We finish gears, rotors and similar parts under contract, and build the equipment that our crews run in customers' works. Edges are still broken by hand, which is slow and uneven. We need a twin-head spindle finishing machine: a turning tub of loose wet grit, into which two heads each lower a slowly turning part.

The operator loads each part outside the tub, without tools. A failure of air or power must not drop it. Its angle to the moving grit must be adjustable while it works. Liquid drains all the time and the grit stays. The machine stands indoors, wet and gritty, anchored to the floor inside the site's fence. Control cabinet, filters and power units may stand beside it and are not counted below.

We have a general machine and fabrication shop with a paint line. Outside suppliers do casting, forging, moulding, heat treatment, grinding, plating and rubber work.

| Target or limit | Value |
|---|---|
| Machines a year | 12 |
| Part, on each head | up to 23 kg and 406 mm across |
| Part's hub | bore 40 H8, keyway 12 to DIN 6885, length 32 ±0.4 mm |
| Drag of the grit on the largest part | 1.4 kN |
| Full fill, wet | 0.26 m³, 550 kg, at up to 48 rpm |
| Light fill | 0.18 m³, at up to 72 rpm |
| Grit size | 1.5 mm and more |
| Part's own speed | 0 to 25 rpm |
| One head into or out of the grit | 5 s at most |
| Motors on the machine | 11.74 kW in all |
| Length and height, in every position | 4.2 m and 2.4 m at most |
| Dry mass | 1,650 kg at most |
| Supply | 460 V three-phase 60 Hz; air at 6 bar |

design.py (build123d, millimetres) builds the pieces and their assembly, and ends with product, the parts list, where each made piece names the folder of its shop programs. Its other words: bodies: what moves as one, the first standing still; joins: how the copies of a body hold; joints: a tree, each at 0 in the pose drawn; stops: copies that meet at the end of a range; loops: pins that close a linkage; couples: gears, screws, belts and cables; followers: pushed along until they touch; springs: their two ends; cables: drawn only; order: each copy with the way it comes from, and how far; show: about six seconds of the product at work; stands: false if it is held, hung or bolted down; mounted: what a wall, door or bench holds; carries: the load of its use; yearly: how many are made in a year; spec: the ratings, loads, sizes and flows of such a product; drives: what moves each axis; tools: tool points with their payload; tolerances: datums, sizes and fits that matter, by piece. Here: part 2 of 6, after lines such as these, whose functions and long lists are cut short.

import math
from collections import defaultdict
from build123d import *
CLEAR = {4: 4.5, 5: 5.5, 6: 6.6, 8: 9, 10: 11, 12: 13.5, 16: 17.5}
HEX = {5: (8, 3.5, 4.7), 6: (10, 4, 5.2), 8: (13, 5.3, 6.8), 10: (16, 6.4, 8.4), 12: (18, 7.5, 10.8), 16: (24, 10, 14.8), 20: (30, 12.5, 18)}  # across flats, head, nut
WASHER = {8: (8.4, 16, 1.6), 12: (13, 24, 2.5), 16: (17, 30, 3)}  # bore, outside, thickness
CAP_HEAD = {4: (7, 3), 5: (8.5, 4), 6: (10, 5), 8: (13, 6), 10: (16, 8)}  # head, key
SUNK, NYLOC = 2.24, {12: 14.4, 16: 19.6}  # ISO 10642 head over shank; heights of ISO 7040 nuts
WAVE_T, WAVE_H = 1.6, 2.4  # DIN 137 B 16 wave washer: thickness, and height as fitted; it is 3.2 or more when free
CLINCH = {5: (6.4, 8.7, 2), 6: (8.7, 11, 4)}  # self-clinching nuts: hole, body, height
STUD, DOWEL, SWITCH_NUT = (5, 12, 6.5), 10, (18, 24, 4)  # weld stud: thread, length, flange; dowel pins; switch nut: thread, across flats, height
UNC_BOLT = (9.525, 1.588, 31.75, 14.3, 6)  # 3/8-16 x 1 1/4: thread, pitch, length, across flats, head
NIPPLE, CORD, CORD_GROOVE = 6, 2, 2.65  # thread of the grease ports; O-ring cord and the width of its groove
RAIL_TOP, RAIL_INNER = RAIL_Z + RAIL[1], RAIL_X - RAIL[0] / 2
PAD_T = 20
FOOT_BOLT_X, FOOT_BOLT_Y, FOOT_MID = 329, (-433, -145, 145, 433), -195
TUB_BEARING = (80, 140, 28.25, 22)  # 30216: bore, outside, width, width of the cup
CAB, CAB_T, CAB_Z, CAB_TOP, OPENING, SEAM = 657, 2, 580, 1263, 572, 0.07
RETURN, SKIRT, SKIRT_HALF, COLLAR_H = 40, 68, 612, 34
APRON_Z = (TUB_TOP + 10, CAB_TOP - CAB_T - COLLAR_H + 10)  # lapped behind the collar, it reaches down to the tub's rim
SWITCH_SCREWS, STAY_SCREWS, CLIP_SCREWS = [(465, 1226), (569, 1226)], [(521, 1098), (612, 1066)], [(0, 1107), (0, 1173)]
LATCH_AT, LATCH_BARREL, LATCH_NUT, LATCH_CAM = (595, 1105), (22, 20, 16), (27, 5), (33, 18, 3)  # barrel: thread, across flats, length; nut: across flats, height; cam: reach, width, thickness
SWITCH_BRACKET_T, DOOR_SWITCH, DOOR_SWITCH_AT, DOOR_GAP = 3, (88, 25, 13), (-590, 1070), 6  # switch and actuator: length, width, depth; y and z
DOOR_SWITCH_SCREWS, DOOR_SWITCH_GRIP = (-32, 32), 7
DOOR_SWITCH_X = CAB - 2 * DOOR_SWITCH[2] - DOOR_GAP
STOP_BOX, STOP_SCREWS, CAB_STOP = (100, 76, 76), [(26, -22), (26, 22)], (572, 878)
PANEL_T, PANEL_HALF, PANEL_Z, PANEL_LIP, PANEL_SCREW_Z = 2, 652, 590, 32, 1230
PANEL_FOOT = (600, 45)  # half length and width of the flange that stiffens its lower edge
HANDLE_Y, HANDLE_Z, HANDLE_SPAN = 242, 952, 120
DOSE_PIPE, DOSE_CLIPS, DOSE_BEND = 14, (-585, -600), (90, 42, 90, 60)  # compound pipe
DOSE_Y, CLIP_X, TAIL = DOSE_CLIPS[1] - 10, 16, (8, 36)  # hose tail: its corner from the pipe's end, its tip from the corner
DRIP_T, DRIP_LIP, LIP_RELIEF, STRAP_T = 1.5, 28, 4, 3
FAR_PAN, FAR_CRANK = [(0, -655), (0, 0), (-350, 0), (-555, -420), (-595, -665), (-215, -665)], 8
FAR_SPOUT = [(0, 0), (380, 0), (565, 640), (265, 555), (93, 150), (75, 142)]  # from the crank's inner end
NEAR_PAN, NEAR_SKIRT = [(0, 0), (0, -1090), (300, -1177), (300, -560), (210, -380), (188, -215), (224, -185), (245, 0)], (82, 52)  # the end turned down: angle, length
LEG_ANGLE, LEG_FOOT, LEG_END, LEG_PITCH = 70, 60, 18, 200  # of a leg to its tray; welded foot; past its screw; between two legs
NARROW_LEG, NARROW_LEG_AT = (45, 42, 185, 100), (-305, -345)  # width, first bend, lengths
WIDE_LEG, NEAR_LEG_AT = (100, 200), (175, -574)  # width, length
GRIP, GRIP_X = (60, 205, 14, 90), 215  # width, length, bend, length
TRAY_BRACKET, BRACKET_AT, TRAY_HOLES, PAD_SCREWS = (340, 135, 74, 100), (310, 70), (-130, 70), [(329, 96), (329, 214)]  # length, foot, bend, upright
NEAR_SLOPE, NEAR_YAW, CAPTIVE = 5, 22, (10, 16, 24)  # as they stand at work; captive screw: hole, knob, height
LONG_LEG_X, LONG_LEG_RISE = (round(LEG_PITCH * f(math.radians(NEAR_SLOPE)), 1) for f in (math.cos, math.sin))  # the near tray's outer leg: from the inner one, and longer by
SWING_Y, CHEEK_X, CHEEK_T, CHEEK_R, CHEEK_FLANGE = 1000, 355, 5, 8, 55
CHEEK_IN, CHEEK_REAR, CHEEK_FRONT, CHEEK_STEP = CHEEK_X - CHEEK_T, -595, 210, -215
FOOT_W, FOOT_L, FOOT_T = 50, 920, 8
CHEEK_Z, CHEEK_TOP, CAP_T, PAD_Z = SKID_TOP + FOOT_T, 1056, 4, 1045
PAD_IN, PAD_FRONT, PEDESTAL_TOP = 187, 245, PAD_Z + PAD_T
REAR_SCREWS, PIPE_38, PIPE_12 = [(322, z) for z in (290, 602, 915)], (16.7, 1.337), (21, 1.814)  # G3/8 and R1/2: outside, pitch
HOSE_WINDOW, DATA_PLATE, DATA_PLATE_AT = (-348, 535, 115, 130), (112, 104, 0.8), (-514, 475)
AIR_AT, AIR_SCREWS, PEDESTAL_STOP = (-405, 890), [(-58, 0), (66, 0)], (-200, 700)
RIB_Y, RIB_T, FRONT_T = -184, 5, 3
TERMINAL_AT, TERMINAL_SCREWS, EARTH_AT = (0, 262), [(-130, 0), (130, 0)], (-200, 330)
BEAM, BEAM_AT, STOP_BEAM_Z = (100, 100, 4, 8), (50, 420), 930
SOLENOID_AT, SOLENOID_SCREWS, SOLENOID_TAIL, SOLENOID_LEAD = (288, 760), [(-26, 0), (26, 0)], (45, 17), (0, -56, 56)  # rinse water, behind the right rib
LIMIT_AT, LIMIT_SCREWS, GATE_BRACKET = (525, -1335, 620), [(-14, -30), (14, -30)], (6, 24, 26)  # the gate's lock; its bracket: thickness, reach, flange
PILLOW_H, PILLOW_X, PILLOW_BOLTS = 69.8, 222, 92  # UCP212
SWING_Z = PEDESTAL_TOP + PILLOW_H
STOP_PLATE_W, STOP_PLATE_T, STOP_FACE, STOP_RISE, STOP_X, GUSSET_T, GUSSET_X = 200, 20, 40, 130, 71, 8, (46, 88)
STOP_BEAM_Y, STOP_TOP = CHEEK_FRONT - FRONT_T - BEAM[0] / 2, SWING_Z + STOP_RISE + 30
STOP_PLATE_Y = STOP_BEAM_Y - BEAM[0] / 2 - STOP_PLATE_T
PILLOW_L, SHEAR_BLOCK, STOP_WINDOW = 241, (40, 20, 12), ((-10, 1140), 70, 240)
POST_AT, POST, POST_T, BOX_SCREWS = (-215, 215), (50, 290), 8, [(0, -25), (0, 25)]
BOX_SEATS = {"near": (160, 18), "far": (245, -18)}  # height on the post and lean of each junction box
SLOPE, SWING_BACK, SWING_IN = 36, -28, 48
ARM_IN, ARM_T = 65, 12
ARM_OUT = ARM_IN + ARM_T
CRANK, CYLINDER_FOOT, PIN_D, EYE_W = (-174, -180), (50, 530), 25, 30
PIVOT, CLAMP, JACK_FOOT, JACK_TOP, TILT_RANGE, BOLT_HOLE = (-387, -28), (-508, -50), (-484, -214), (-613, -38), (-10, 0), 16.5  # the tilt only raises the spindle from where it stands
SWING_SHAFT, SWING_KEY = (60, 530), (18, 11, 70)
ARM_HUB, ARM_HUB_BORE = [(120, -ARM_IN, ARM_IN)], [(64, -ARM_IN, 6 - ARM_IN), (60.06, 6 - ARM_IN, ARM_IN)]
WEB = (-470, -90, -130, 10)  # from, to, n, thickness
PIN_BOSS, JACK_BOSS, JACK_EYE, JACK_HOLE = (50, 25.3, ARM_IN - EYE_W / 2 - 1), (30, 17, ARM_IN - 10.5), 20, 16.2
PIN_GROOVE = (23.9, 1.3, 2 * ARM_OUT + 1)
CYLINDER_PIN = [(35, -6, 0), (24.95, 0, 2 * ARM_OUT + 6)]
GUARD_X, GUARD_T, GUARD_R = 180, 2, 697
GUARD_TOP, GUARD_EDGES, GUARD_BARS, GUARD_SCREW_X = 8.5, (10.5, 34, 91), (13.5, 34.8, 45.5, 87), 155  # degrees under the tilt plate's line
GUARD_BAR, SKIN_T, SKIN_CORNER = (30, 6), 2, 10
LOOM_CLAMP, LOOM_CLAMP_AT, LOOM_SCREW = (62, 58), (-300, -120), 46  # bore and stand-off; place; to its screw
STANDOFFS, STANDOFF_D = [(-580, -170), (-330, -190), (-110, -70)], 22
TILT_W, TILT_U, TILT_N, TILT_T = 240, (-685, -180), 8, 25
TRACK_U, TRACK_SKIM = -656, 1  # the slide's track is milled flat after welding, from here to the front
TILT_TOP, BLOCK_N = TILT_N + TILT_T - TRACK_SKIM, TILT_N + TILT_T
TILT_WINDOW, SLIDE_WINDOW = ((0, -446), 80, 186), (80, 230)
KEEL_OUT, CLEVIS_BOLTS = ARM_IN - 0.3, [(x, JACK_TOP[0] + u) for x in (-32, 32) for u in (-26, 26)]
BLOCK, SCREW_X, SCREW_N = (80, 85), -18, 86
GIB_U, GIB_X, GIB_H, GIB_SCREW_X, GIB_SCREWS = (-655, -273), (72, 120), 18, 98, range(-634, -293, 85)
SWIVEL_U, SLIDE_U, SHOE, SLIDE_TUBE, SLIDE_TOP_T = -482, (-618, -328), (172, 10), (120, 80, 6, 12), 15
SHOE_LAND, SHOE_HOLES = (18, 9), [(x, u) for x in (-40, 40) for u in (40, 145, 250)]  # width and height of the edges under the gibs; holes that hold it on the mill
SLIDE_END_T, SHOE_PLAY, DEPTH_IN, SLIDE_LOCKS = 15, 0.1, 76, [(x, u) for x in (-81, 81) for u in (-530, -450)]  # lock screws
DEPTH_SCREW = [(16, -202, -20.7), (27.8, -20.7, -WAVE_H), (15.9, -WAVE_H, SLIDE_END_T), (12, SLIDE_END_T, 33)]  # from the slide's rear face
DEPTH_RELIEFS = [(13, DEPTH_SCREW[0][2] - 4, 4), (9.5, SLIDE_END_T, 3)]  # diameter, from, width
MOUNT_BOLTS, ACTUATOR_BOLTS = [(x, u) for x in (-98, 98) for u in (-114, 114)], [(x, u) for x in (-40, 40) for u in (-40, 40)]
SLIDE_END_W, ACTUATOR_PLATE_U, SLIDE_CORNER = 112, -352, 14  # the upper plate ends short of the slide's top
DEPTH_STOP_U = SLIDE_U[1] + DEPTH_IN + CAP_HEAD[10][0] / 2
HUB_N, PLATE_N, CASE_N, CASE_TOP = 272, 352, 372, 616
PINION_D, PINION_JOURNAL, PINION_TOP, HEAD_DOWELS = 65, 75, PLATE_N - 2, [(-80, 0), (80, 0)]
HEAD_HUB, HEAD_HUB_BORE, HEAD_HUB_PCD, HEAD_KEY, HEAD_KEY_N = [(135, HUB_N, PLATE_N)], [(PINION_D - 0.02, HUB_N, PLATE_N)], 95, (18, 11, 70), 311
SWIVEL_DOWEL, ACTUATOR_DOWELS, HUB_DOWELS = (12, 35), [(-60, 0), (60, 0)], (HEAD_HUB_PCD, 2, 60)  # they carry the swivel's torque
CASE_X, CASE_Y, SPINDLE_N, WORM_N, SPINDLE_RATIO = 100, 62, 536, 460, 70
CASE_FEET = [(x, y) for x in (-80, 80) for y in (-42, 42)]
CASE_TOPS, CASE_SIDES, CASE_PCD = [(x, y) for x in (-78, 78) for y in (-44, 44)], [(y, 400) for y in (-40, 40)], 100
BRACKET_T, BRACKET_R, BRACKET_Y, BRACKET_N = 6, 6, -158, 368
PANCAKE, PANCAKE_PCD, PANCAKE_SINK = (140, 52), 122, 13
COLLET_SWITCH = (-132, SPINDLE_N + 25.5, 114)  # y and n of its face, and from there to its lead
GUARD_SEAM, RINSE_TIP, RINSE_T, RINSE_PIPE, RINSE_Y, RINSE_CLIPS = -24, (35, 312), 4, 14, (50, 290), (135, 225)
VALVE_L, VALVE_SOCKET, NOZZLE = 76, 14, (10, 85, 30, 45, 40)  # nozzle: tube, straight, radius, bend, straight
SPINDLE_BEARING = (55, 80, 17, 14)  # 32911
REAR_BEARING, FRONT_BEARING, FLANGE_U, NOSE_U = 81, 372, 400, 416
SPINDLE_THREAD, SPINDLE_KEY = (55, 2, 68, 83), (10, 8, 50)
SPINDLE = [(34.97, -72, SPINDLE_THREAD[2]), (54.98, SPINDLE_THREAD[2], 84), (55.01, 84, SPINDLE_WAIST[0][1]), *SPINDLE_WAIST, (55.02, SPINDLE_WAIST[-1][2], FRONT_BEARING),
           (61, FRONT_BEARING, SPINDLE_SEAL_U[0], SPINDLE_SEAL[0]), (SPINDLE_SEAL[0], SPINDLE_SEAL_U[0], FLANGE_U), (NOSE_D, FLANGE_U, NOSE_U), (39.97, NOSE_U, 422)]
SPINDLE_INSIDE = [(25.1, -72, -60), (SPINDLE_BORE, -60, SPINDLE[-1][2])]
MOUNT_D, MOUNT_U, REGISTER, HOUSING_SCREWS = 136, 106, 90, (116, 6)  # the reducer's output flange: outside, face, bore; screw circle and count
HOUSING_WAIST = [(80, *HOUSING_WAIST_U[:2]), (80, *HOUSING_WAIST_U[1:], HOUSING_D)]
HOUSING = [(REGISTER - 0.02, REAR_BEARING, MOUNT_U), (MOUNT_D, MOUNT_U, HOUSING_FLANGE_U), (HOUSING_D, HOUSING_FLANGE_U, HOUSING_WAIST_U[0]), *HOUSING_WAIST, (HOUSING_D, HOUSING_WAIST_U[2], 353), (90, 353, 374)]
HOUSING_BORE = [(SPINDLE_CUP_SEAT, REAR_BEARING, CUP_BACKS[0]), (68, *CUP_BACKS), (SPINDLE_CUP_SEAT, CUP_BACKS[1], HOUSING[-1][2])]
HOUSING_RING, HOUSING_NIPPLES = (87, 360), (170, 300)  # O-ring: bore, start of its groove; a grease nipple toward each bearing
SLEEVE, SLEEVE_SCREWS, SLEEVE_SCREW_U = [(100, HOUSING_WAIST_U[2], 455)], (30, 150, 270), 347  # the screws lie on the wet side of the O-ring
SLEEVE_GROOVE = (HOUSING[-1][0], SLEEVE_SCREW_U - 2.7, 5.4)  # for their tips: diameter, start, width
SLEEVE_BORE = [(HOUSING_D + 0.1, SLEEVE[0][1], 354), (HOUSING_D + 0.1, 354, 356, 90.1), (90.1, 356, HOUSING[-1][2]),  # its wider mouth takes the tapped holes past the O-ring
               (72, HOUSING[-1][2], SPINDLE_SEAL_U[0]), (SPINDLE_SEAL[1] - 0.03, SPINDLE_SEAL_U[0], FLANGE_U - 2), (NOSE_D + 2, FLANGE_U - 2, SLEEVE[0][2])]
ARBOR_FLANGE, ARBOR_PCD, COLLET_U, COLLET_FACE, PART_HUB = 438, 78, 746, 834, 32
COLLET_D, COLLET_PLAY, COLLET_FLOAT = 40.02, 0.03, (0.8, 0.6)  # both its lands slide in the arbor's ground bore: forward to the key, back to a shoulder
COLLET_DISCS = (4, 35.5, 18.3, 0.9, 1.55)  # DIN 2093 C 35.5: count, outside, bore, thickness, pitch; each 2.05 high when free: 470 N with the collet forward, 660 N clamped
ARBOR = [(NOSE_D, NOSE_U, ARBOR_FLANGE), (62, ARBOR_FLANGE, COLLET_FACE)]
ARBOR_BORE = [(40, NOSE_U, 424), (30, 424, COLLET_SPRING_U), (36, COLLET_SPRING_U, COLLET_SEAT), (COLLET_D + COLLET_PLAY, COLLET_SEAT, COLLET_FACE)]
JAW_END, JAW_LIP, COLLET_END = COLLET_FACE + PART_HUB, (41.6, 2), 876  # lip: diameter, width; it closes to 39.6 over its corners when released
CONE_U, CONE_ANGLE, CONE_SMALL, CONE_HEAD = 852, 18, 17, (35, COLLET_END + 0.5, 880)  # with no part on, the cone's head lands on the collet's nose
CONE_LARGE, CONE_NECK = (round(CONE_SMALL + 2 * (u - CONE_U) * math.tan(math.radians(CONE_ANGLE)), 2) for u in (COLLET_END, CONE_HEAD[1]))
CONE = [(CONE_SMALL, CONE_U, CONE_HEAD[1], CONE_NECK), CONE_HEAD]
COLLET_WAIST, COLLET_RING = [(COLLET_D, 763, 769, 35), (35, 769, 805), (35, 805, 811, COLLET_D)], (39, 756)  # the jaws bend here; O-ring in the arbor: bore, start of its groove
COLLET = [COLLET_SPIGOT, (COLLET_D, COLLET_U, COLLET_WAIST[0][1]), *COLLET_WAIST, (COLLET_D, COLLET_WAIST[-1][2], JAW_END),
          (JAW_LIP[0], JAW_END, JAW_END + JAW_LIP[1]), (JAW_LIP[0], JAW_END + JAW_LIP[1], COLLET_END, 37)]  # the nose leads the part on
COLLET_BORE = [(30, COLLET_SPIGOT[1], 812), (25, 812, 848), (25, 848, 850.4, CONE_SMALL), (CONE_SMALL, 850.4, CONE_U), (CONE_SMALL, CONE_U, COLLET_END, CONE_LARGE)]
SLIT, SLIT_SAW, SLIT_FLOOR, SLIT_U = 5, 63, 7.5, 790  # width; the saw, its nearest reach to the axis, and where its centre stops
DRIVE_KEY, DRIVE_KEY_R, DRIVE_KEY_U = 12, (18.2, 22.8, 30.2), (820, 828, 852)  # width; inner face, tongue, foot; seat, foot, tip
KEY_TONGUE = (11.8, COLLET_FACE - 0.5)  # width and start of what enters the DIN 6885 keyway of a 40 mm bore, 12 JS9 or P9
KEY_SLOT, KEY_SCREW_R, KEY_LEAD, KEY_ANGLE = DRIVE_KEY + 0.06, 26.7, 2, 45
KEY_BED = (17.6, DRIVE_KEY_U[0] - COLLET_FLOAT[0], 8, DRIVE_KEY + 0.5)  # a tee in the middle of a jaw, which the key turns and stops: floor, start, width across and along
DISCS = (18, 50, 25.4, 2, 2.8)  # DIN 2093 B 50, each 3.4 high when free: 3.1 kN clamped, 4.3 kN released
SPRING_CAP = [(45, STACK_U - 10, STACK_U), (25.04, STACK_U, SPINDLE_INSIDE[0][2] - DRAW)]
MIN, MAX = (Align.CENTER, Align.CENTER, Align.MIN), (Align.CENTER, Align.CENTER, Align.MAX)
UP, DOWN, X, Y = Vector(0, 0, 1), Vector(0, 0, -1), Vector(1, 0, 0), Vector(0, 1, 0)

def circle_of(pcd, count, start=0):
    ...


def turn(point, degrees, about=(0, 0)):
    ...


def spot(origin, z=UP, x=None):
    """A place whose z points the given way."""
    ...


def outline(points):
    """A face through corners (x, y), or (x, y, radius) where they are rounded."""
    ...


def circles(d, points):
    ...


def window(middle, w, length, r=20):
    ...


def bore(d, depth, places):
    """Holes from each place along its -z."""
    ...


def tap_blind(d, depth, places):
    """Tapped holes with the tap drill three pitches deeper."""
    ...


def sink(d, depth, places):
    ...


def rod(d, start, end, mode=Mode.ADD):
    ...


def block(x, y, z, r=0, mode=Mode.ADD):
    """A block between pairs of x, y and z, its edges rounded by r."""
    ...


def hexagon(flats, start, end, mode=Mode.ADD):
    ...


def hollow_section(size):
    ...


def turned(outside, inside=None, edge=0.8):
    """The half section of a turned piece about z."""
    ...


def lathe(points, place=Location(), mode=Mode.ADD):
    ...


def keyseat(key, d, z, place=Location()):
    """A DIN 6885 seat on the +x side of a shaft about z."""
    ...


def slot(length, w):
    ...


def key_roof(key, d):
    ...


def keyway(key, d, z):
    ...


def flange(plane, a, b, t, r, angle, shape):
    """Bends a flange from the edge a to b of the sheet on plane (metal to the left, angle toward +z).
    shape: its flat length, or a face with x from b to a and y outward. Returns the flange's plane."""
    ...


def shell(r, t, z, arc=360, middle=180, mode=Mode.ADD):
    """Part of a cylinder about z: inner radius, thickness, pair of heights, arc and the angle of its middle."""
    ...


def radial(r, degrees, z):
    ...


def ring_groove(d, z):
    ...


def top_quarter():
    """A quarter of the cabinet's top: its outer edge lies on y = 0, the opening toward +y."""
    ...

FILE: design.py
def make_switch_bracket():
    t, face = SWITCH_BRACKET_T, Plane((0, CAB_T - CAB, 0), x_dir=-X, z_dir=Y)
    (y, z), (first, top) = DOOR_SWITCH_AT, SWITCH_SCREWS[0]
    edge, half = 2 * t - DOOR_SWITCH_X, DOOR_SWITCH[0] / 2 + 6
    with BuildPart() as bracket:  # holds the door switch beside the panel
        extrude(face * outline([(edge, z - half), (edge + 90, z - half), (20 - first, top - 18), (20 - first, top + 18, 6), (edge, top + 18, 6)]), t)
        flange(face, (edge, z + half), (edge, z - half), t, t, 90, CAB + y + DOOR_SWITCH[1] / 2 - CAB_T - 2 * t)
        bore(CLEAR[8], t, [spot((x, CAB_T - CAB, height), -Y) for x, height in SWITCH_SCREWS])
        bore(5, t, [spot((x, CAB_T - CAB, height), -Y) for x, height in STAY_SCREWS])
        bore(CLEAR[5], t, [spot((DOOR_SWITCH_X, y, z + rise), X) for rise in DOOR_SWITCH_SCREWS])
    return bracket.part


def side_top(holes):
    t, face = CAB_T, Plane((0, 2 * CAB_T - CAB, CAB_TOP - CAB_T))
    with BuildPart() as top:
        extrude(face * top_quarter(), t, dir=UP)
        flange(face, (-SKIRT_HALF, 0), (SKIRT_HALF, 0), t, t, -90, SKIRT - 2 * t)
        bore(CLINCH[6][0], t, [spot((0, -CAB, PANEL_SCREW_Z), -Y)])
        if holes:
            bore(CLINCH[5][0], t, [(x, y, CAB_TOP) for x, y in holes])
    return top.part


def make_right_top():
    return side_top([])


def make_left_top():
    return side_top([(CLIP_X, y) for y in DOSE_CLIPS])


def make_collar():
    with BuildPart() as collar:
        shell(OPENING, CAB_T, (0, COLLAR_H))
    return collar.part


def make_collar_apron():
    with BuildPart() as apron:
        shell(OPENING + CAB_T, CAB_T, APRON_Z)
    return apron.part


def make_access_panel():
    t, face, top, low = PANEL_T, Plane((0, -CAB - PANEL_T, 0), x_dir=-X, z_dir=Y), CAB_TOP - PANEL_T, PANEL_Z + 2 * PANEL_T
    with BuildPart() as panel:
        extrude(face * outline([(-PANEL_HALF, low, 3), (PANEL_HALF, low, 3), (PANEL_HALF, top), (-PANEL_HALF, top)]), t)
        flange(face, (-PANEL_FOOT[0], low), (PANEL_FOOT[0], low), t, t, 90, PANEL_FOOT[1] - 2 * t)
        flange(face, (PANEL_HALF, top), (-PANEL_HALF, top), t, t, 90, PANEL_LIP - 2 * t)
        bore(CLEAR[8], t, [spot((x, -CAB - t, z), -Y) for x, z in handle_holes()])
        bore(CLEAR[6], t, [spot((0, -CAB - t, PANEL_SCREW_Z), -Y)])
        bore(5, t, [spot((DOOR_SWITCH_AT[0], -CAB - t, DOOR_SWITCH_AT[1] + z), -Y) for z in DOOR_SWITCH_SCREWS])  # flush studs, under the paint
        with BuildSketch(Plane(latch_seat())):  # the flats keep the latch from turning
            Circle(LATCH_BARREL[0] / 2 + 0.25)
            Rectangle(LATCH_BARREL[1] + 0.3, 2 * LATCH_BARREL[0], mode=Mode.INTERSECT)
        extrude(amount=-t, mode=Mode.SUBTRACT)
    return panel.part


def latch_seat():
    return spot((LATCH_AT[0], -CAB - PANEL_T, LATCH_AT[1]), -Y)


def handle_holes():
    return [(x, HANDLE_Z + z) for x in (-HANDLE_Y, HANDLE_Y) for z in (-HANDLE_SPAN / 2, HANDLE_SPAN / 2)]


def make_tie_plate():
    with BuildPart() as plate:
        with BuildSketch():
            RectangleRounded(30, 96, 3)
            circles(CLEAR[6], [(0, s * (CLIP_SCREWS[1][1] - CLIP_SCREWS[0][1]) / 2) for s in (-1, 1)])
        extrude(amount=3)
    return plate.part


def bent_tube(d, wall, first, radius, angle, last):
    """A tube from the origin along +y that bends down."""
    centre = (first, -radius)
    middle, end = turn((first, 0), -angle / 2, centre), turn((first, 0), -angle, centre)
    with BuildPart() as tube:
        with BuildLine(Plane.YZ) as path:
            Line((0, 0), (first, 0))
            ThreePointArc((first, 0), middle, end)
            PolarLine(end, last, -angle)
        with BuildSketch(Plane.XZ):
            Circle(d / 2)
            Circle(d / 2 - wall, mode=Mode.SUBTRACT)
        sweep(path=path.wire())
    return tube.part


def make_compound_pipe():
    return bent_tube(DOSE_PIPE, 1.5, *DOSE_BEND)


# ================================================================ drip trays
def lips(plane, points, angle):
    """A lip along each edge of a run; the seal welds between them are not drawn"""
    for a, b in zip(points, points[1:]):
        relief = (Vector(b) - Vector(a)).normalized() * LIP_RELIEF
        flange(plane, (a[0] + relief.X, a[1] + relief.Y), (b[0] - relief.X, b[1] - relief.Y), DRIP_T, DRIP_T, angle, DRIP_LIP - 2 * DRIP_T)


def make_far_drip_tray():
    t = DRIP_T
    with BuildPart() as tray:  # a pan, cut away to clear the cabinet's corner, and a spout cranked from it
        extrude(outline(FAR_PAN), t)
        spout = flange(Plane.XY, *FAR_PAN[-2:], t, t, -FAR_CRANK, outline(FAR_SPOUT))
        lips(Plane.XY, FAR_PAN[:-1], -90)
        lips(spout, FAR_SPOUT[1:3], -90)
    return tray.part


def make_near_drip_tray():
    t = DRIP_T
    with BuildPart() as tray:
        extrude(outline(NEAR_PAN), t)
        lips(Plane.XY, NEAR_PAN[:2], 90)
        lips(Plane.XY, NEAR_PAN[2:4], 90)
        flange(Plane.XY, NEAR_PAN[-1], NEAR_PAN[0], t, t, -NEAR_SKIRT[0], NEAR_SKIRT[1])
    return tray.part


def strap(w, first, *legs):
    """A strip from the origin along +y, bent up by each (angle, flat length) in turn."""
    plane, length = Plane((-w / 2, 0, 0)), first
    extrude(plane * outline([(0, 0), (w, 0), (w, first), (0, first)]), STRAP_T, dir=UP)
    for angle, leg in legs:
        plane, length = flange(plane, (w, length), (0, length), STRAP_T, STRAP_T, angle, leg), leg


def bent(angle, t):
    """From the start of a bend in a sheet that runs along +y to its end, on the underside."""
    hinge = 2 * t if angle > 0 else -t
    return Pos(0, 0, hinge) * Rot(angle, 0, 0) * Pos(0, 0, -hinge)


def strap_eye(w, first, *legs):
    """The place of the hole near a strap's end, on its inner face."""
    at = Pos(0, first, 0)
    for angle, leg in legs:
        at = at * bent(angle, STRAP_T) * Pos(0, leg, 0)
    return at * Pos(0, -LEG_END, STRAP_T)


NARROW = NARROW_LEG[0], LEG_FOOT, NARROW_LEG[1:3], (LEG_ANGLE - NARROW_LEG[1], NARROW_LEG[3])
WIDE, UPSTAND = (WIDE_LEG[0], LEG_FOOT, (LEG_ANGLE, WIDE_LEG[1])), (*TRAY_BRACKET[:2], TRAY_BRACKET[2:])
LONG = WIDE_LEG[0], LEG_FOOT, (LEG_ANGLE, WIDE_LEG[1] + LONG_LEG_RISE)


def tray_leg(bends):
    with BuildPart() as leg:
        strap(*bends)
        bore(CAPTIVE[0], STRAP_T, [strap_eye(*bends)])
    return leg.part


def make_narrow_leg():
    return tray_leg(NARROW)


def make_wide_leg():
    return tray_leg(WIDE)


def make_long_leg():
    return tray_leg(LONG)


def make_tray_grip():
    with BuildPart() as grip:
        strap(*GRIP[:2], GRIP[2:])
    return grip.part


def make_tray_bracket():
    with BuildPart() as bracket:  # its foot is drilled for either side
        strap(*UPSTAND)
        bore(CLEAR[8], STRAP_T, [(s * (y - BRACKET_AT[1]), x - BRACKET_AT[0], STRAP_T) for x, y in PAD_SCREWS for s in (-1, 1)])
        bore(CLINCH[6][0], STRAP_T, [strap_eye(*UPSTAND) * Pos(-y, 0, 0) for y in TRAY_HOLES])
    return bracket.part


# ================================================================ pedestal
def cheek():
    t, face, rear = CHEEK_T, Plane.YZ.offset(CHEEK_IN), CHEEK_REAR + CHEEK_T + CHEEK_R
    with BuildPart() as plate:
        extrude(face * outline([(rear, CHEEK_Z), (CHEEK_FRONT, CHEEK_Z), (CHEEK_FRONT, PAD_Z), (CHEEK_STEP, PAD_Z), (CHEEK_STEP, CHEEK_TOP), (rear, CHEEK_TOP)]), t)
        flange(face, (rear, CHEEK_TOP), (rear, CHEEK_Z), t, CHEEK_R, -90, CHEEK_FLANGE - t - CHEEK_R)
        bore(CLEAR[8], t, [spot((x, CHEEK_REAR, z), -Y) for x, z in REAR_SCREWS])
    return plate.part


def make_right_cheek():
    with BuildPart() as plate:
        add(cheek())
        bore(CLEAR[6], CHEEK_T, [spot((CHEEK_X, AIR_AT[0] + y, AIR_AT[1] + z), X) for y, z in AIR_SCREWS])
        bore(5, CHEEK_T, [spot((CHEEK_X, PEDESTAL_STOP[0] + y, PEDESTAL_STOP[1] + z), X) for y, z in stop_box_feet()])
    return plate.part


def make_data_plate():
    with BuildPart() as plate:
        with BuildSketch():
            RectangleRounded(*DATA_PLATE[:2], 3)
        extrude(amount=DATA_PLATE[2])
    return plate.part


def stop_box_feet():
    return [(0, s * (STOP_BOX[2] / 2 + 8)) for s in (-1, 1)]


def make_left_cheek():
    with BuildPart() as plate:
        add(mirror(cheek(), Plane.YZ, mode=Mode.PRIVATE))
        with BuildSketch(Plane.YZ.offset(-CHEEK_X)):
            with Locations(HOSE_WINDOW[:2]):
                RectangleRounded(*HOSE_WINDOW[2:], 12)
        extrude(amount=CHEEK_T, mode=Mode.SUBTRACT)
    return plate.part


def make_pedestal_foot():
    with BuildPart() as foot:
        with BuildSketch():
            RectangleRounded(FOOT_W, FOOT_L, 8, align=(Align.MIN, Align.CENTER))
            circles(CLEAR[12], [(FOOT_BOLT_X - RAIL_INNER, y) for y in FOOT_BOLT_Y])
        extrude(amount=FOOT_T)
    return foot.part


def make_cheek_cap():
    with BuildPart() as cap:
        extrude(outline([(PAD_IN + 6, CHEEK_REAR - 2, 4), (CHEEK_X + 2, CHEEK_REAR - 2, 10), (CHEEK_X + 2, CHEEK_STEP), (PAD_IN + 6, CHEEK_STEP)]), CAP_T)
    return cap.part


def make_bearing_pad():
    with BuildPart() as pad:
        with BuildSketch():
            add(outline([(PAD_IN, CHEEK_STEP), (CHEEK_X + 4, CHEEK_STEP), (CHEEK_X + 4, PAD_FRONT, 10), (PAD_IN, PAD_FRONT, 10)]))
            circles(16, [(PILLOW_X, s * PILLOW_BOLTS) for s in (-1, 1)])
            circles(8, PAD_SCREWS)
        extrude(amount=PAD_T)
    return pad.part


def make_pedestal_rib():
    with BuildPart() as rib:
        extrude(outline([(CHEEK_IN, CHEEK_Z), (CHEEK_IN, PAD_Z), (PAD_IN + 6, PAD_Z), (PAD_IN + 6, PAD_Z - 60), (RAIL_INNER + 4, CHEEK_Z)]), RIB_T)
        bore(5, RIB_T, [(SOLENOID_AT[0] + x, SOLENOID_AT[1] + z, RIB_T) for x, z in SOLENOID_SCREWS])
    return rib.part


def make_front_wall():
    with BuildPart() as wall:
        with BuildSketch():
            add(outline([(-CHEEK_IN, CHEEK_Z), (CHEEK_IN, CHEEK_Z), (CHEEK_IN, PAD_Z), (-CHEEK_IN, PAD_Z)]))
            with Locations((0, 625)):  # service window
                RectangleRounded(480, 490, 50, mode=Mode.SUBTRACT)
            circles(CLEAR[6], [(TERMINAL_AT[0] + x, TERMINAL_AT[1] + z) for x, z in TERMINAL_SCREWS])
        extrude(amount=FRONT_T)
    return wall.part


def make_cylinder_beam():
    with BuildPart() as beam:
        extrude(Plane.YZ * hollow_section(BEAM), CHEEK_IN, both=True)
    return beam.part


def make_cylinder_lug():
    rise = CYLINDER_FOOT[1] - BEAM_AT[1] - BEAM[1] / 2
    with BuildPart() as lug:
        with BuildSketch():
            add(outline([(-38, -rise), (38, -rise), (38, 38, 30), (-38, 38, 30)]))
            circles(PIN_BOSS[1], [(0, 0)])
        extrude(amount=ARM_T)
    return lug.part


def make_stop_plate():
    half, low = STOP_PLATE_W / 2, STOP_BEAM_Z - BEAM[1] / 2 + BEAM[3]
    with BuildPart() as plate:
        with BuildSketch():
            add(outline([(-half, low), (half, low), (half, STOP_TOP, 10), (-half, STOP_TOP, 10)]))
            circles(16, [(STOP_X, SWING_Z + s * STOP_RISE) for s in (-1, 1)])
            circles(18, [(-STOP_X, SWING_Z + s * STOP_RISE) for s in (-1, 1)])
            window(*STOP_WINDOW)
        extrude(amount=STOP_PLATE_T)
    return plate.part


def make_stop_gusset():
    y, z, foot = STOP_PLATE_Y + STOP_PLATE_T, STOP_BEAM_Z + BEAM[1] / 2, BEAM[0] - 2
    with BuildPart() as gusset:
        extrude(outline([(y, z), (y + foot, z), (y + foot, z + 50), (y + 20, STOP_TOP - 12), (y, STOP_TOP - 12)]), GUSSET_T)
    return gusset.part


def make_shear_block():
    with BuildPart() as piece:  # takes the stops' thrust off the pillow block's bolts
        Box(*SHEAR_BLOCK, align=(Align.CENTER, Align.MAX, Align.MIN))
    return piece.part


def make_box_post():
    half, high = POST[0] / 2, POST[1]
    with BuildPart() as post:
        with BuildSketch():
            add(outline([(-half, 0), (half, 0), (half, high, 6), (-half, high, 6)]))
            circles(CLEAR[6], [turn((x, z + rise), -lean, (0, z)) for z, lean in BOX_SEATS.values() for x, rise in BOX_SCREWS])
        extrude(amount=POST_T)
    return post.part


GATE_FACE = Plane((0, 19 + GATE_BRACKET[0], 0), x_dir=X, z_dir=-Y)


def make_gate_bracket():
    (t, reach, leg), face = GATE_BRACKET, GATE_FACE
    with BuildPart() as bracket:  # on the gate lock's back; its flange is bolted to the gate post of the site's fence
        extrude(face * outline([(-20, -76), (reach, -76), (reach, -22), (-20, -22)]), t)
        post = flange(face, (reach, -76), (reach, -22), t, t, -90, leg)
        bore(CLEAR[5], t, [spot((x, 19, z), -Y) for x, z in LIMIT_SCREWS])
        bore(CLEAR[6], t, [post.location * Pos(x, leg / 2, t) for x in (12, 42)])
    return bracket.part


# ================================================================ swinging arm
def make_arm_plate():
    lower = [turn(p, SLOPE + SWING_BACK) for p in [(-25, -155), (STOP_FACE, -155), (STOP_FACE, -20)]]  # meets the rear stop
    upper = [turn(p, SLOPE + SWING_IN) for p in [(STOP_FACE, 20), (STOP_FACE, 155), (5, 155)]]  # meets the forward stop
    top = [(-160, -35, 20), (-335, -35, 30), (-368, -2, 15), (-406, -2, 15), (-434, -29, 30), (-575, -29, 6), (-627, -80, 6)]
    with BuildPart() as plate:
        with BuildSketch():
            add(outline([*top, (-605, -250, 20), (-160, -222, 40), *lower, *upper]))
            Circle(ARM_HUB[0][0] / 2 + 10)
            circles(SWING_SHAFT[0] + 0.4, [(0, 0)])
            Rectangle(key_roof(SWING_KEY, SWING_SHAFT[0]) + 0.5, SWING_KEY[0] + 1, align=(Align.MIN, Align.CENTER), mode=Mode.SUBTRACT)
            circles(PIN_BOSS[1], [CRANK])
            circles(BOLT_HOLE, [PIVOT, CLAMP, JACK_FOOT])
            circles(CLEAR[8], STANDOFFS)
            circles(8, [(LOOM_CLAMP_AT[0], LOOM_CLAMP_AT[1] + LOOM_SCREW)])
        extrude(amount=ARM_T)
    return plate.part


def make_arm_web():
    with BuildPart() as web:
        with BuildSketch():
            Rectangle(2 * ARM_IN, WEB[1] - WEB[0], align=(Align.CENTER, Align.MIN))
        extrude(amount=WEB[3])
    return web.part


def boss(size):
    with BuildPart() as piece:
        with BuildSketch():
            Circle(size[0] / 2)
            Circle(size[1] / 2, mode=Mode.SUBTRACT)
        extrude(amount=size[2])
    return piece.part


def make_pin_boss():
    with BuildPart() as piece:
        revolve(turned([(PIN_BOSS[0], 0, PIN_BOSS[2])], [(PIN_BOSS[1], 0, PIN_BOSS[2])]), Axis.Z)
        bore(8, 16, [radial(PIN_BOSS[0] / 2, 0, PIN_BOSS[2] / 2)])
    return piece.part


def make_jack_boss():
    return boss(JACK_BOSS)

def make_arm_hub():
    with BuildPart() as hub:
        revolve(turned(ARM_HUB, ARM_HUB_BORE), Axis.Z)
        keyway(SWING_KEY, SWING_SHAFT[0], (-ARM_IN, ARM_IN))
        bore(10, 34, [radial(61, 90, z) for z in (-20, 20)])
    return hub.part


def make_swing_shaft():
    with BuildPart() as shaft:
        Cylinder(SWING_SHAFT[0] / 2, SWING_SHAFT[1])
        keyseat(SWING_KEY, SWING_SHAFT[0], 0)
    return shaft.part


def make_cylinder_pin():
    with BuildPart() as pin:
        revolve(turned(CYLINDER_PIN), Axis.Z)
        shell(PIN_GROOVE[0] / 2, 2, (PIN_GROOVE[2], PIN_GROOVE[2] + PIN_GROOVE[1]), mode=Mode.SUBTRACT)
    return pin.part


def make_guard_side():
    first, last = 180 + GUARD_TOP, 180 + GUARD_EDGES[-1]
    with BuildPart() as side:
        with BuildSketch() as sketch:
            with BuildLine():
                outer = CenterArc((0, 0), GUARD_R + 3, first, last - first)
                inner = CenterArc((0, 0), 70, first, last - first)
                Line(inner @ 0, outer @ 0)
                Line(inner @ 1, outer @ 1)
            make_face()
            fillet(sketch.vertices(), 10)
        extrude(amount=GUARD_T)
    return side.part


def make_guard_bar():
    with BuildPart() as bar:
        with BuildSketch():
            Rectangle(2 * (GUARD_X - GUARD_T), GUARD_BAR[0])
            circles(6, [(s * GUARD_SCREW_X, 0) for s in (-1, 1)])
        extrude(amount=-GUARD_BAR[1])
    return bar.part


def make_guard_standoff():
    with BuildPart() as standoff:
        Cylinder(STANDOFF_D / 2, GUARD_X - GUARD_T - ARM_OUT, align=MIN)
        tap_blind(8, 20, [spot((0, 0, 0), DOWN)])
    return standoff.part


def guard_skin(first, last):
    half = GUARD_X - GUARD_T - 0.5
    with BuildPart() as skin:
        shell(GUARD_R - SKIN_T, SKIN_T, (-half, half), last - first - 0.1, 180 + (first + last) / 2)
        bore(CLEAR[6], 6, [radial(GUARD_R + 2, 180 + a, s * GUARD_SCREW_X) for a in GUARD_BARS if first < a < last for s in (-1, 1)])
    return skin.part


def make_upper_guard():
    with BuildPart() as skin:
        add(guard_skin(*GUARD_EDGES[:2]))
        fillet(skin.edges().filter_by(lambda edge: abs(edge.length - SKIN_T) < 1e-4).sort_by(Axis.Y)[-2:], SKIN_CORNER)
    return skin.part


def make_lower_guard():
    return guard_skin(*GUARD_EDGES[1:])


# ================================================================ tilt plate and depth slide
def make_tilt_plate():
    with BuildPart() as plate:
        with BuildSketch():
            add(outline([(s * TILT_W / 2, u, 3) for s, u in ((-1, TILT_U[0]), (1, TILT_U[0]), (1, TILT_U[1]), (-1, TILT_U[1]))]))
            circles(12, [(s * GIB_SCREW_X, u) for s in (-1, 1) for u in GIB_SCREWS])
            circles(10, [(0, DEPTH_STOP_U)])
            circles(8, SLIDE_LOCKS + CLEVIS_BOLTS)
            window(*TILT_WINDOW)
        extrude(amount=TILT_T)
        block((-TILT_W / 2, TILT_W / 2), (TRACK_U, TILT_U[1]), (TILT_T - TRACK_SKIM, TILT_T), mode=Mode.SUBTRACT)
    return plate.part


def make_keel_lug():
    with BuildPart() as lug:
        with BuildSketch():
            add(outline([(-335, TILT_N), (-548, TILT_N), (-548, -92, 20), (-480, -92, 20), (-360, -58, 20)]))
            circles(BOLT_HOLE, [PIVOT])
            with BuildLine(mode=Mode.PRIVATE):
                arc = ThreePointArc(*[turn(CLAMP, a, PIVOT) for a in (TILT_RANGE[0], sum(TILT_RANGE) / 2, TILT_RANGE[1])])
            SlotArc(arc, BOLT_HOLE, mode=Mode.SUBTRACT)
        extrude(amount=ARM_T)
    return lug.part


def make_screw_block():
    with BuildPart() as piece:
        with BuildSketch():
            Rectangle(*BLOCK, align=(Align.CENTER, Align.MIN))
            circles(16, [(0, SCREW_N - BLOCK_N)])
        extrude(amount=TILT_T)
    return piece.part


def make_depth_screw():
    with BuildPart() as screw:  # set by a spanner on its collar
        revolve(turned(DEPTH_SCREW), Axis.Z)
        hexagon(HEX[16][0], (0, 0, DEPTH_SCREW[0][1]), (0, 0, DEPTH_SCREW[-1][2]), Mode.INTERSECT)
        for d, z, width in DEPTH_RELIEFS:
            shell(d / 2, 3, (z, z + width), mode=Mode.SUBTRACT)
    return screw.part


def make_gib():
    half = (GIB_U[1] - GIB_U[0]) / 2
    with BuildPart() as gib:
        block(GIB_X, (-half, half), (0, GIB_H))
        block((GIB_X[0], SHOE[0] / 2 + SHOE_PLAY), (-half, half), (0, SHOE_LAND[1] + SHOE_PLAY), mode=Mode.SUBTRACT)
        sink(12, GIB_H, [(GIB_SCREW_X, u - sum(GIB_U) / 2, GIB_H) for u in GIB_SCREWS])
    return gib.part


def make_slide_shoe():
    half, length = SHOE[0] / 2, (0, SLIDE_U[1] - SLIDE_U[0])
    with BuildPart() as shoe:  # sole, edges and lands are milled after welding
        block((-half, half), length, (0, SHOE[1]))
        for s in (-1, 1):
            block(sorted((s * half, s * (half - SHOE_LAND[0]))), length, (SHOE_LAND[1], SHOE[1]), mode=Mode.SUBTRACT)
        bore(CLEAR[6], SHOE[1], [(*p, SHOE[1]) for p in SHOE_HOLES])
    return shoe.part


def make_slide_tube():
    with BuildPart() as tube:
        extrude(Plane.XZ * hollow_section(SLIDE_TUBE), SLIDE_U[1] - SLIDE_U[0] - SLIDE_END_T, dir=Y)
    return tube.part


def make_slide_end():
    with BuildPart() as end:
        with BuildSketch():
            Rectangle(SLIDE_END_W, SLIDE_TUBE[1], align=(Align.CENTER, Align.MIN))
            circles(BOLT_HOLE, [(SCREW_X, SCREW_N - TILT_TOP - SHOE[1])])
        extrude(amount=SLIDE_END_T)
    return end.part


def slide_outline(front):
    return outline([(s * TILT_W / 2, u - SWIVEL_U, SLIDE_CORNER) for s, u in ((-1, SLIDE_U[0]), (1, SLIDE_U[0]), (1, front), (-1, front))])


def make_slide_top():
    with BuildPart() as top:
        with BuildSketch():
            add(slide_outline(SLIDE_U[1]))
            circles(12, MOUNT_BOLTS)
            window((0, sum(SLIDE_U) / 2 - SWIVEL_U), *SLIDE_WINDOW)
        extrude(amount=SLIDE_TOP_T)
    return top.part


def make_actuator_plate():
    with BuildPart() as plate:
        with BuildSketch():
            add(slide_outline(ACTUATOR_PLATE_U))
            circles(CLEAR[12], MOUNT_BOLTS)
            circles(SWIVEL_DOWEL[0], ACTUATOR_DOWELS)
        extrude(amount=PAD_T)
        sink(12, PAD_T, [spot((*p, 0), DOWN) for p in ACTUATOR_BOLTS])
    return plate.part


# ================================================================ head
def make_head_hub():
    roof = key_roof(HEAD_KEY, PINION_D)
    with BuildPart() as hub:  # shrunk on the pinion's shaft, over two keys
        revolve(turned(HEAD_HUB, HEAD_HUB_BORE), Axis.Z)
        block((-roof, roof), (-HEAD_KEY[0] / 2, HEAD_KEY[0] / 2), (HUB_N, PLATE_N), mode=Mode.SUBTRACT)
        bore(SWIVEL_DOWEL[0], PLATE_N - HUB_N, [(*p, PLATE_N) for p in circle_of(*HUB_DOWELS)])
        tap_blind(10, 20, [(*p, PLATE_N) for p in circle_of(HEAD_HUB_PCD, 6, 30)])
    return hub.part


def make_head_plate():
    with BuildPart() as plate:
        with BuildSketch():
            RectangleRounded(2 * CASE_X, 2 * CASE_Y, 8)
            circles(CLEAR[10], CASE_FEET)
            circles(DOWEL, HEAD_DOWELS)
            circles(SWIVEL_DOWEL[0], circle_of(*HUB_DOWELS))
        extrude(amount=PAD_T)
        sink(10, PAD_T, [(*p, PAD_T) for p in circle_of(HEAD_HUB_PCD, 6, 30)])
        sink(12, PAD_T, [(0, 0, PAD_T)])
    return plate.part


def make_right_cylinder_bracket():
    t, r, face = BRACKET_T, BRACKET_R, Plane((0, BRACKET_Y, 0), x_dir=-X, z_dir=Y)
    half, top, root = CASE_X - r, CASE_TOP - r, BRACKET_Y + t + r
    with BuildPart() as bracket:  # for the head with its motor on the right
        extrude(face * outline([(-half, BRACKET_N), (half, BRACKET_N), (half, top), (-half, top)]), t)
        flange(face, (half - 3, top), (3 - half, top), t, r, 90, GUARD_SEAM - 1 - root)
        flange(face, (half, BRACKET_N), (half, top - 3), t, r, 90, CASE_Y - 4 - root)
        flange(face, (-half, top - 3), (-half, BRACKET_N), t, r, 90, 24)
        bore(CLEAR[8], t, [(x, y, CASE_TOP + t) for x, y in CASE_TOPS if y < 0] + [spot((-CASE_X - t, y, n), -X) for y, n in CASE_SIDES])
        bore(36, t, [spot((0, BRACKET_Y, SPINDLE_N), -Y)])
        bore(SWITCH_NUT[0], t, [(0, COLLET_SWITCH[0], CASE_TOP + t)])
        bore(6, t, [spot((x, BRACKET_Y, SPINDLE_N + n), -Y) for x, n in circle_of(PANCAKE_PCD, 4, 45)])
    return bracket.part


def make_left_cylinder_bracket():
    with BuildPart() as bracket:
        add(mirror(make_right_cylinder_bracket(), Plane.YZ, mode=Mode.PRIVATE))
    return bracket.part


def make_rinse_guard():
    t, (tip, front) = RINSE_T, RINSE_TIP
    with BuildPart() as guard:
        with BuildSketch():
            add(outline([(-CASE_X, GUARD_SEAM), (CASE_X, GUARD_SEAM), (CASE_X, CASE_Y + 4), (tip, front), (-tip, front), (-CASE_X, CASE_Y + 4)]))
            circles(CLEAR[8], [p for p in CASE_TOPS if p[1] > 0])
            circles(CLEAR[5], [(CLIP_X, y) for y in RINSE_CLIPS])
        extrude(amount=t)
        flange(Plane.XY, (CASE_X, CASE_Y + 4), (tip, front), t, t, -90, 16)
        flange(Plane.XY, (-tip, front), (-CASE_X, CASE_Y + 4), t, t, -90, 16)
    return guard.part


def make_rinse_pipe():
    return boss((RINSE_PIPE, RINSE_PIPE - 3, RINSE_Y[1] - RINSE_Y[0]))


def make_rinse_nozzle():
    return bent_tube(NOZZLE[0], 1, *NOZZLE[1:])


# ================================================================ spindle and collet
def housing_nipples():
    return [radial(HOUSING_WAIST[0][0] / 2, 90, u) for u in HOUSING_NIPPLES]


def sleeve_screws():
    return [radial(SLEEVE[0][0] / 2, a, SLEEVE_SCREW_U) for a in SLEEVE_SCREWS]


def make_spindle_housing():
    with BuildPart() as housing:  # its spigot enters the reducer's flange
        revolve(turned(HOUSING, HOUSING_BORE), Axis.Z)
        ring_groove(*HOUSING_RING)
        shell(SLEEVE_GROOVE[0] / 2, 1, (SLEEVE_GROOVE[1], sum(SLEEVE_GROOVE[1:])), mode=Mode.SUBTRACT)
        bore(CLEAR[8], HOUSING[1][2] - MOUNT_U, [(*p, HOUSING[1][2]) for p in circle_of(*HOUSING_SCREWS)])
        bore(NIPPLE, 10, housing_nipples())
    return housing.part


def make_spindle():
    with BuildPart() as spindle:
        revolve(turned(SPINDLE, SPINDLE_INSIDE), Axis.Z)
        keyseat(SPINDLE_KEY, 35, 0)
        bore(8, NOSE_U - FLANGE_U, [(*p, NOSE_U) for p in circle_of(ARBOR_PCD, 6)])
    return spindle.part


def make_arbor():
    with BuildPart() as arbor:
        revolve(turned(ARBOR, ARBOR_BORE), Axis.Z)
        ring_groove(*COLLET_RING)
        bore(CLEAR[8], ARBOR_FLANGE - NOSE_U, [(*p, ARBOR_FLANGE) for p in circle_of(ARBOR_PCD, 6)])
        block((0, ARBOR[-1][0]), (-KEY_SLOT / 2, KEY_SLOT / 2), (DRIVE_KEY_U[0], COLLET_FACE), mode=Mode.SUBTRACT)
        tap_blind(4, 10, [(KEY_SCREW_R, 0, DRIVE_KEY_U[0])])
    return arbor.part


def make_seal_sleeve():
    with BuildPart() as sleeve:  # fast on the housing: it holds the seals, and its skirt sheds water past the spindle's flange
        revolve(turned(SLEEVE, SLEEVE_BORE), Axis.Z)
        bore(5, 8, sleeve_screws())
    return sleeve.part


def make_collet():
    saw, (floor, start, cross, slot_w), corner = SLIT_FLOOR + SLIT_SAW / 2, KEY_BED, (Align.MIN, Align.CENTER, Align.MIN)
    with BuildPart() as collet:  # drawn and ground as it grips; its jaws are then set 2.2 closed, so that they follow the cone in
        revolve(turned(COLLET, COLLET_BORE, 0.5), Axis.Z)
        with Locations(Rot(0, 0, KEY_ANGLE) * Pos(floor, 0, start)):
            Box(5, COLLET_D, cross, align=corner, mode=Mode.SUBTRACT)
            Box(5, slot_w, COLLET_END - start, align=corner, mode=Mode.SUBTRACT)
        for plane in (Plane.XZ, Plane.YZ):
            with BuildSketch(plane):
                with Locations((-saw, COLLET_END), (saw, COLLET_END)):
                    SlotCenterToCenter(2 * (COLLET_END - SLIT_U), SLIT_SAW, rotation=90)
            extrude(amount=SLIT / 2, both=True, mode=Mode.SUBTRACT)
    return collet.part


def make_slit_seal():
    saw, inner = SLIT_FLOOR + SLIT_SAW / 2, COLLET_BORE[1][0] / 2
    waist, land, nose = (d / 2 - 0.3 for d in (COLLET_WAIST[1][0], COLLET_D, COLLET[-1][3]))
    root = lambda r: (r, SLIT_U + 0.3 - math.sqrt((SLIT_SAW / 2) ** 2 - (saw - r) ** 2))
    with BuildPart() as seal:  # closed-cell sponge, bonded in a slit, keeps grit from the cone; x from the collet's axis, y along it
        extrude(outline([root(inner), root(waist), (waist, COLLET_WAIST[2][1]), (land, COLLET_WAIST[2][2]), (land, COLLET[-1][1]), (nose, COLLET_END),
                         (CONE_LARGE / 2, COLLET_END), (CONE_SMALL / 2, CONE_U), (inner, COLLET_BORE[1][2])]), SLIT)
    return seal.part


def make_drive_key():
    (inner, tongue, foot), (seat, step, tip), half, narrow = DRIVE_KEY_R, DRIVE_KEY_U, DRIVE_KEY / 2, KEY_TONGUE[0] / 2
    with BuildPart() as key:
        block((inner, foot), (-half, half), (seat, step))
        block((inner, tongue), (-half, half), (step, KEY_TONGUE[1]))
        block((inner, tongue), (-narrow, narrow), (KEY_TONGUE[1], tip))
        chamfer(key.edges().filter_by(Axis.X).group_by(Axis.Z)[-1], KEY_LEAD)
        bore(CLEAR[4], step - seat, [(KEY_SCREW_R, 0, step)])
    return key.part


def make_collet_cone():
    with BuildPart() as cone:
        revolve(turned(CONE, edge=0), Axis.Z)
        bore(12, CONE[-1][2] - CONE_U, [(0, 0, CONE[-1][2])])
    return cone.part


def make_spring_cap():
    with BuildPart() as cap:
        revolve(turned(SPRING_CAP), Axis.Z)
        bore(13, SPRING_CAP[1][2] - SPRING_CAP[0][1], [(0, 0, SPRING_CAP[1][2])])
    return cap.part


# ================================================================ standard parts
def hex_bolt(d, length):
    with BuildPart() as bolt:
        hexagon(HEX[d][0], (0, 0, 0), (0, 0, HEX[d][1]))
        rod(d, (0, 0, 0), (0, 0, -length))
    return bolt.part


def make_unc_bolt():
    d, _, length, flats, head = UNC_BOLT
    with BuildPart() as bolt:
        hexagon(flats, (0, 0, 0), (0, 0, head))
        rod(d, (0, 0, 0), (0, 0, -length))
    return bolt.part


def make_thumb_screw():
    with BuildPart() as screw:
        lathe([(0, -10), (3, -10), (3, 0), (6, 0), (6, 3), (4, 3), (4, 13), (8, 13), (8, 22, 1), (0, 22)])
    return screw.part


def socket_screw(d, length, head, key):
    with BuildPart() as screw:
        lathe([(0, head[-1][1]), (0, -length), (d / 2, -length), *head])
        hexagon(key, (0, 0, head[-1][1]), (0, 0, head[-1][1] - d / 2.5), Mode.SUBTRACT)
    return screw.part


def cap_screw(d, length):
    r = CAP_HEAD[d][0] / 2
    return socket_screw(d, length, [(d / 2, 0), (r, 0), (r, 0.9 * d), (r - 0.1 * d, d)], CAP_HEAD[d][1])


def button_screw(d, length):
    r = 0.875 * d
    return socket_screw(d, length, [(d / 2, 0), (r, 0), (r, 0.08 * d), (0.8 * r, 0.33 * d), (0.48 * r, 0.55 * d)], round(0.63 * d))


def sunk_screw(d, length):
    return socket_screw(d, length, [(d / 2, -(SUNK - 1) * d / 2), (SUNK * d / 2, 0)], round(0.63 * d))


def set_screw(d, length):
    return socket_screw(d, length, [(d / 2, 0)], d / 2)


def nut(d):
    return thin_nut(d, HEX[d][0], HEX[d][2])


def lock_collar_nut(d):
    with BuildPart() as piece:
        hexagon(HEX[d][0], (0, 0, 0), (0, 0, HEX[d][2]))
        lathe([(0, 0), (0.7 * d, 0), (0.7 * d, HEX[d][2]), (0.6 * d, NYLOC[d]), (0, NYLOC[d])])
        Hole(d / 2)
    return piece.part


def clinch_nut(d):
    hole, body, high = CLINCH[d]
    with BuildPart() as piece:
        lathe([(d / 2, -0.9), (hole / 2, -0.9), (hole / 2, 0), (body / 2, 0), (body / 2, high), (d / 2, high)])
    return piece.part


def clinch_stud(d, length):
    with BuildPart() as piece:
        rod(d, (0, 0, 0), (0, 0, length))
    return piece.part


def make_flange_lock_nut():
    with BuildPart() as piece:
        add(lock_collar_nut(12))
        lathe([(6, 0), (13, 0), (13, 1.8), (6, 4.5)])
    return piece.part


def thin_nut(d, flats, high):
    with BuildPart() as piece:
        hexagon(flats, (0, 0, 0), (0, 0, high))
        Hole(d / 2)
    return piece.part


def dowel(d, length):
    with BuildPart() as piece:
        revolve(turned([(d, 0, length)], edge=1), Axis.Z)
    return piece.part


def make_weld_stud():
    d, length, foot = STUD
    with BuildPart() as stud:
        lathe([(0, 0), (foot / 2, 0), (foot / 2, 1), (d / 2, 1), (d / 2, length), (0, length)])
    return stud.part


def make_earth_lug():
    with BuildPart() as lug:  # the wire leaves along x
        with BuildSketch():
            Circle(4.75)
            Rectangle(9, 4.8, align=(Align.MIN, Align.CENTER))
            Circle(2.65, mode=Mode.SUBTRACT)
        extrude(amount=1)
        rod(6.7, (8.3, 0, 3.4), (21.8, 0, 3.4))
    return lug.part


def make_wave_washer():
    inner, outer, rise = WASHER[16][0] / 2, WASHER[16][1] / 2, WAVE_H - WAVE_T
    with BuildPart() as piece:  # at its fitted height, the waves drawn as one dish
        lathe([(outer, 0), (outer, WAVE_T), (inner + 2, WAVE_H), (inner, WAVE_H), (inner, rise), (outer - 2, 0)])
    return piece.part


def o_ring(d):
    with BuildPart() as ring:
        Torus((d + CORD) / 2, CORD / 2)
    return ring.part


def nipple_head(z):
    lathe([(0, z), (3, z), (2.45, z + 1.4), (2.45, z + 2.8), (3.25, z + 3.8), (3.25, z + 4.9), (1.6, z + 7.5), (0, z + 7.5)])


def make_grease_nipple():
    with BuildPart() as nipple:
        rod(NIPPLE, (0, 0, 0), (0, 0, -5.5))
        hexagon(7, (0, 0, 0), (0, 0, 3))
        nipple_head(3)
    return nipple.part


def make_grease_fitting():
    with BuildPart() as fitting:
        rod(NIPPLE, (0, 0, 0), (0, 0, -8))
        hexagon(10, (0, 0, 0), (0, 0, 8))
        rod(9, (0, 0, 8), (0, 0, 24))
        rod(3, (0, 0, -8), (0, 0, 24), Mode.SUBTRACT)
    return fitting.part


def make_grease_bulkhead():
    with BuildPart() as bulkhead:  # its thread and hose ferrule along -z
        rod(PIPE_38[0], (0, 0, 0), (0, 0, -14))
        rod(9, (0, 0, -14), (0, 0, -30))
        hexagon(22, (0, 0, 0), (0, 0, 6))
        nipple_head(6)
        rod(3, (0, 0, -30), (0, 0, 6), Mode.SUBTRACT)
    return bulkhead.part


def washer(d):
    return boss((WASHER[d][1], WASHER[d][0], WASHER[d][2]))


def threaded_rod(d, length):
    with BuildPart() as piece:
        rod(d, (0, 0, 0), (0, 0, -length))
    return piece.part


def parallel_key(key):
    with BuildPart() as piece:
        extrude(slot(key[2], key[0]), key[1])
    return piece.part


def make_levelling_bolt():
    with BuildPart() as bolt:
        rod(20, (0, 0, 0), (0, 0, 62))
        hexagon(17, (0, 0, 62), (0, 0, 80))
        rod(11, (0, 0, 0), (0, 0, 80), Mode.SUBTRACT)  # an anchor passes through it
    return bolt.part


def make_circlip():
    with BuildPart() as clip:
        with BuildSketch():
            with Locations((-0.8, 0)):
                Circle(14.8)
            Rectangle(16.5, 11, align=(Align.MIN, Align.CENTER))
            Circle(PIN_GROOVE[0] / 2, mode=Mode.SUBTRACT)
            Rectangle(20, 2, align=(Align.MIN, Align.CENTER), mode=Mode.SUBTRACT)
        extrude(amount=1.2)
    return clip.part


def lock_nut(d, outside, high):
    with BuildPart() as piece:
        with BuildSketch():
            Circle(outside / 2)
            Circle(d / 2, mode=Mode.SUBTRACT)
            with PolarLocations(outside / 2, 4):
                Rectangle(outside / 14, outside / 12, mode=Mode.SUBTRACT)
        extrude(amount=high)
    return piece.part


# inner ring's width and corner, outer ring's corner, roller, count, raceway angle, roller's lean, apex of the cones, apex to roller
ROLLERS = {TUB_BEARING: (26, 2.5, 2, 14.1, 21, 15.996, 14.195, -202.961, 224.28), SPINDLE_BEARING: (17, 1, 1, 5.8, 30, 11.6, 10.7, -171.4, 182.6)}


def bearing_cup(size):
    (d, outside, total, wide), (_, _, corner, _, _, angle, _, apex, _) = size, ROLLERS[size]
    slope = math.tan(math.radians(angle))
    with BuildPart() as ring:
        Cylinder(outside / 2, wide, align=MIN)
        fillet(ring.edges().filter_by(GeomType.CIRCLE).sort_by(Axis.Z)[0], corner)
        Cone(0.04 - apex * slope, 0.04 + (wide - apex) * slope, wide, align=MIN, mode=Mode.SUBTRACT)
    return ring.part


def bearing_cone(size):
    (d, outside, total, _), (wide, corner, _, roller, count, angle, lean, apex, reach) = size, ROLLERS[size]
    half, long = math.radians(angle - lean), 0.68 * wide
    low, high = total - 0.87 * wide, total - 0.19 * wide  # the raceway lies between two ribs
    r_low, r_high = ((z - apex) * math.tan(math.radians(lean) - half) + 0.05 for z in (low, high))
    cage, flare, rib = (d + outside) / 4 + 0.2 * roller, 0.41 * wide * math.tan(math.radians(lean)), 0.12 * roller
    with BuildPart() as ring:
        with Locations((0, 0, (low + high) / 2)):
            Cone(cage - flare, cage + flare, 0.82 * wide)
            Cone(cage - flare - rib, cage + flare - rib, 0.82 * wide, mode=Mode.SUBTRACT)
        with Locations(*[Rot(0, 0, 360 * k / count) * Pos(0, 0, apex) * Rot(0, lean, 0) * Pos(0, 0, reach) for k in range(count)]):
            Cone((reach - long / 2) * math.tan(half), (reach + long / 2) * math.tan(half), long)
        lathe([(d / 2, total - wide), (r_low + rib, total - wide), (r_low + rib, low), (r_low, low), (r_high, high),
               (r_high + 0.35 * roller, high), (r_high + 0.35 * roller, total), (d / 2, total, corner)])
    return ring.part


def lip_seal(size):
    r, outer, w = size[0] / 2, size[1] / 2, size[2]
    with BuildPart() as seal:
        lathe([(r + 1.5, 0), (outer, 0), (outer, w), (outer - 2, w), (outer - 2, 2.2), (r + 3, 2.2), (r + 3, w - 0.5), (r + 1.5, w - 0.5), (r, w - 2), (r, w - 3), (r + 1.5, 2.2)])
    return seal.part


def disc_stack(count, near, far, t, pitch):
    """Disc springs in series, at their fitted pitch; both ends of the stack bear at the diameter near."""
    near, far, rise = near / 2, far / 2, pitch - t
    flat, pairs = math.copysign(0.5, far - near), [2 * k * pitch for k in range(count // 2)]
    with BuildPart() as stack:
        back = [p for z in pairs for p in [(near + flat, z), (far, z + rise), (far, z + rise + 2 * t)]] + [(near + flat, count * pitch)]
        front = [p for z in pairs for p in [(near, z + t), (far - flat, z + pitch), (near, z + 2 * pitch - t)]]
        lathe([(near, 0), *back, (near, count * pitch), *front[::-1]])
    return stack.part


def make_disc_springs():
    count, outside, inside, t, pitch = DISCS
    return disc_stack(count, inside, outside, t, pitch)


def make_collet_spring():
    return disc_stack(*COLLET_DISCS)


def make_pipe_clip():
    r = RINSE_PIPE / 2
    with BuildPart() as clip:
        rod(2 * r + 2, (0, -6, r + 1), (0, 6, r + 1))
        block((0, CLIP_X + 7), (-6, 6), (0, 2))
        rod(2 * r, (0, -6, r + 1), (0, 6, r + 1), Mode.SUBTRACT)
        bore(CLEAR[5], 2, [(CLIP_X, 0, 2)])
    return clip.part
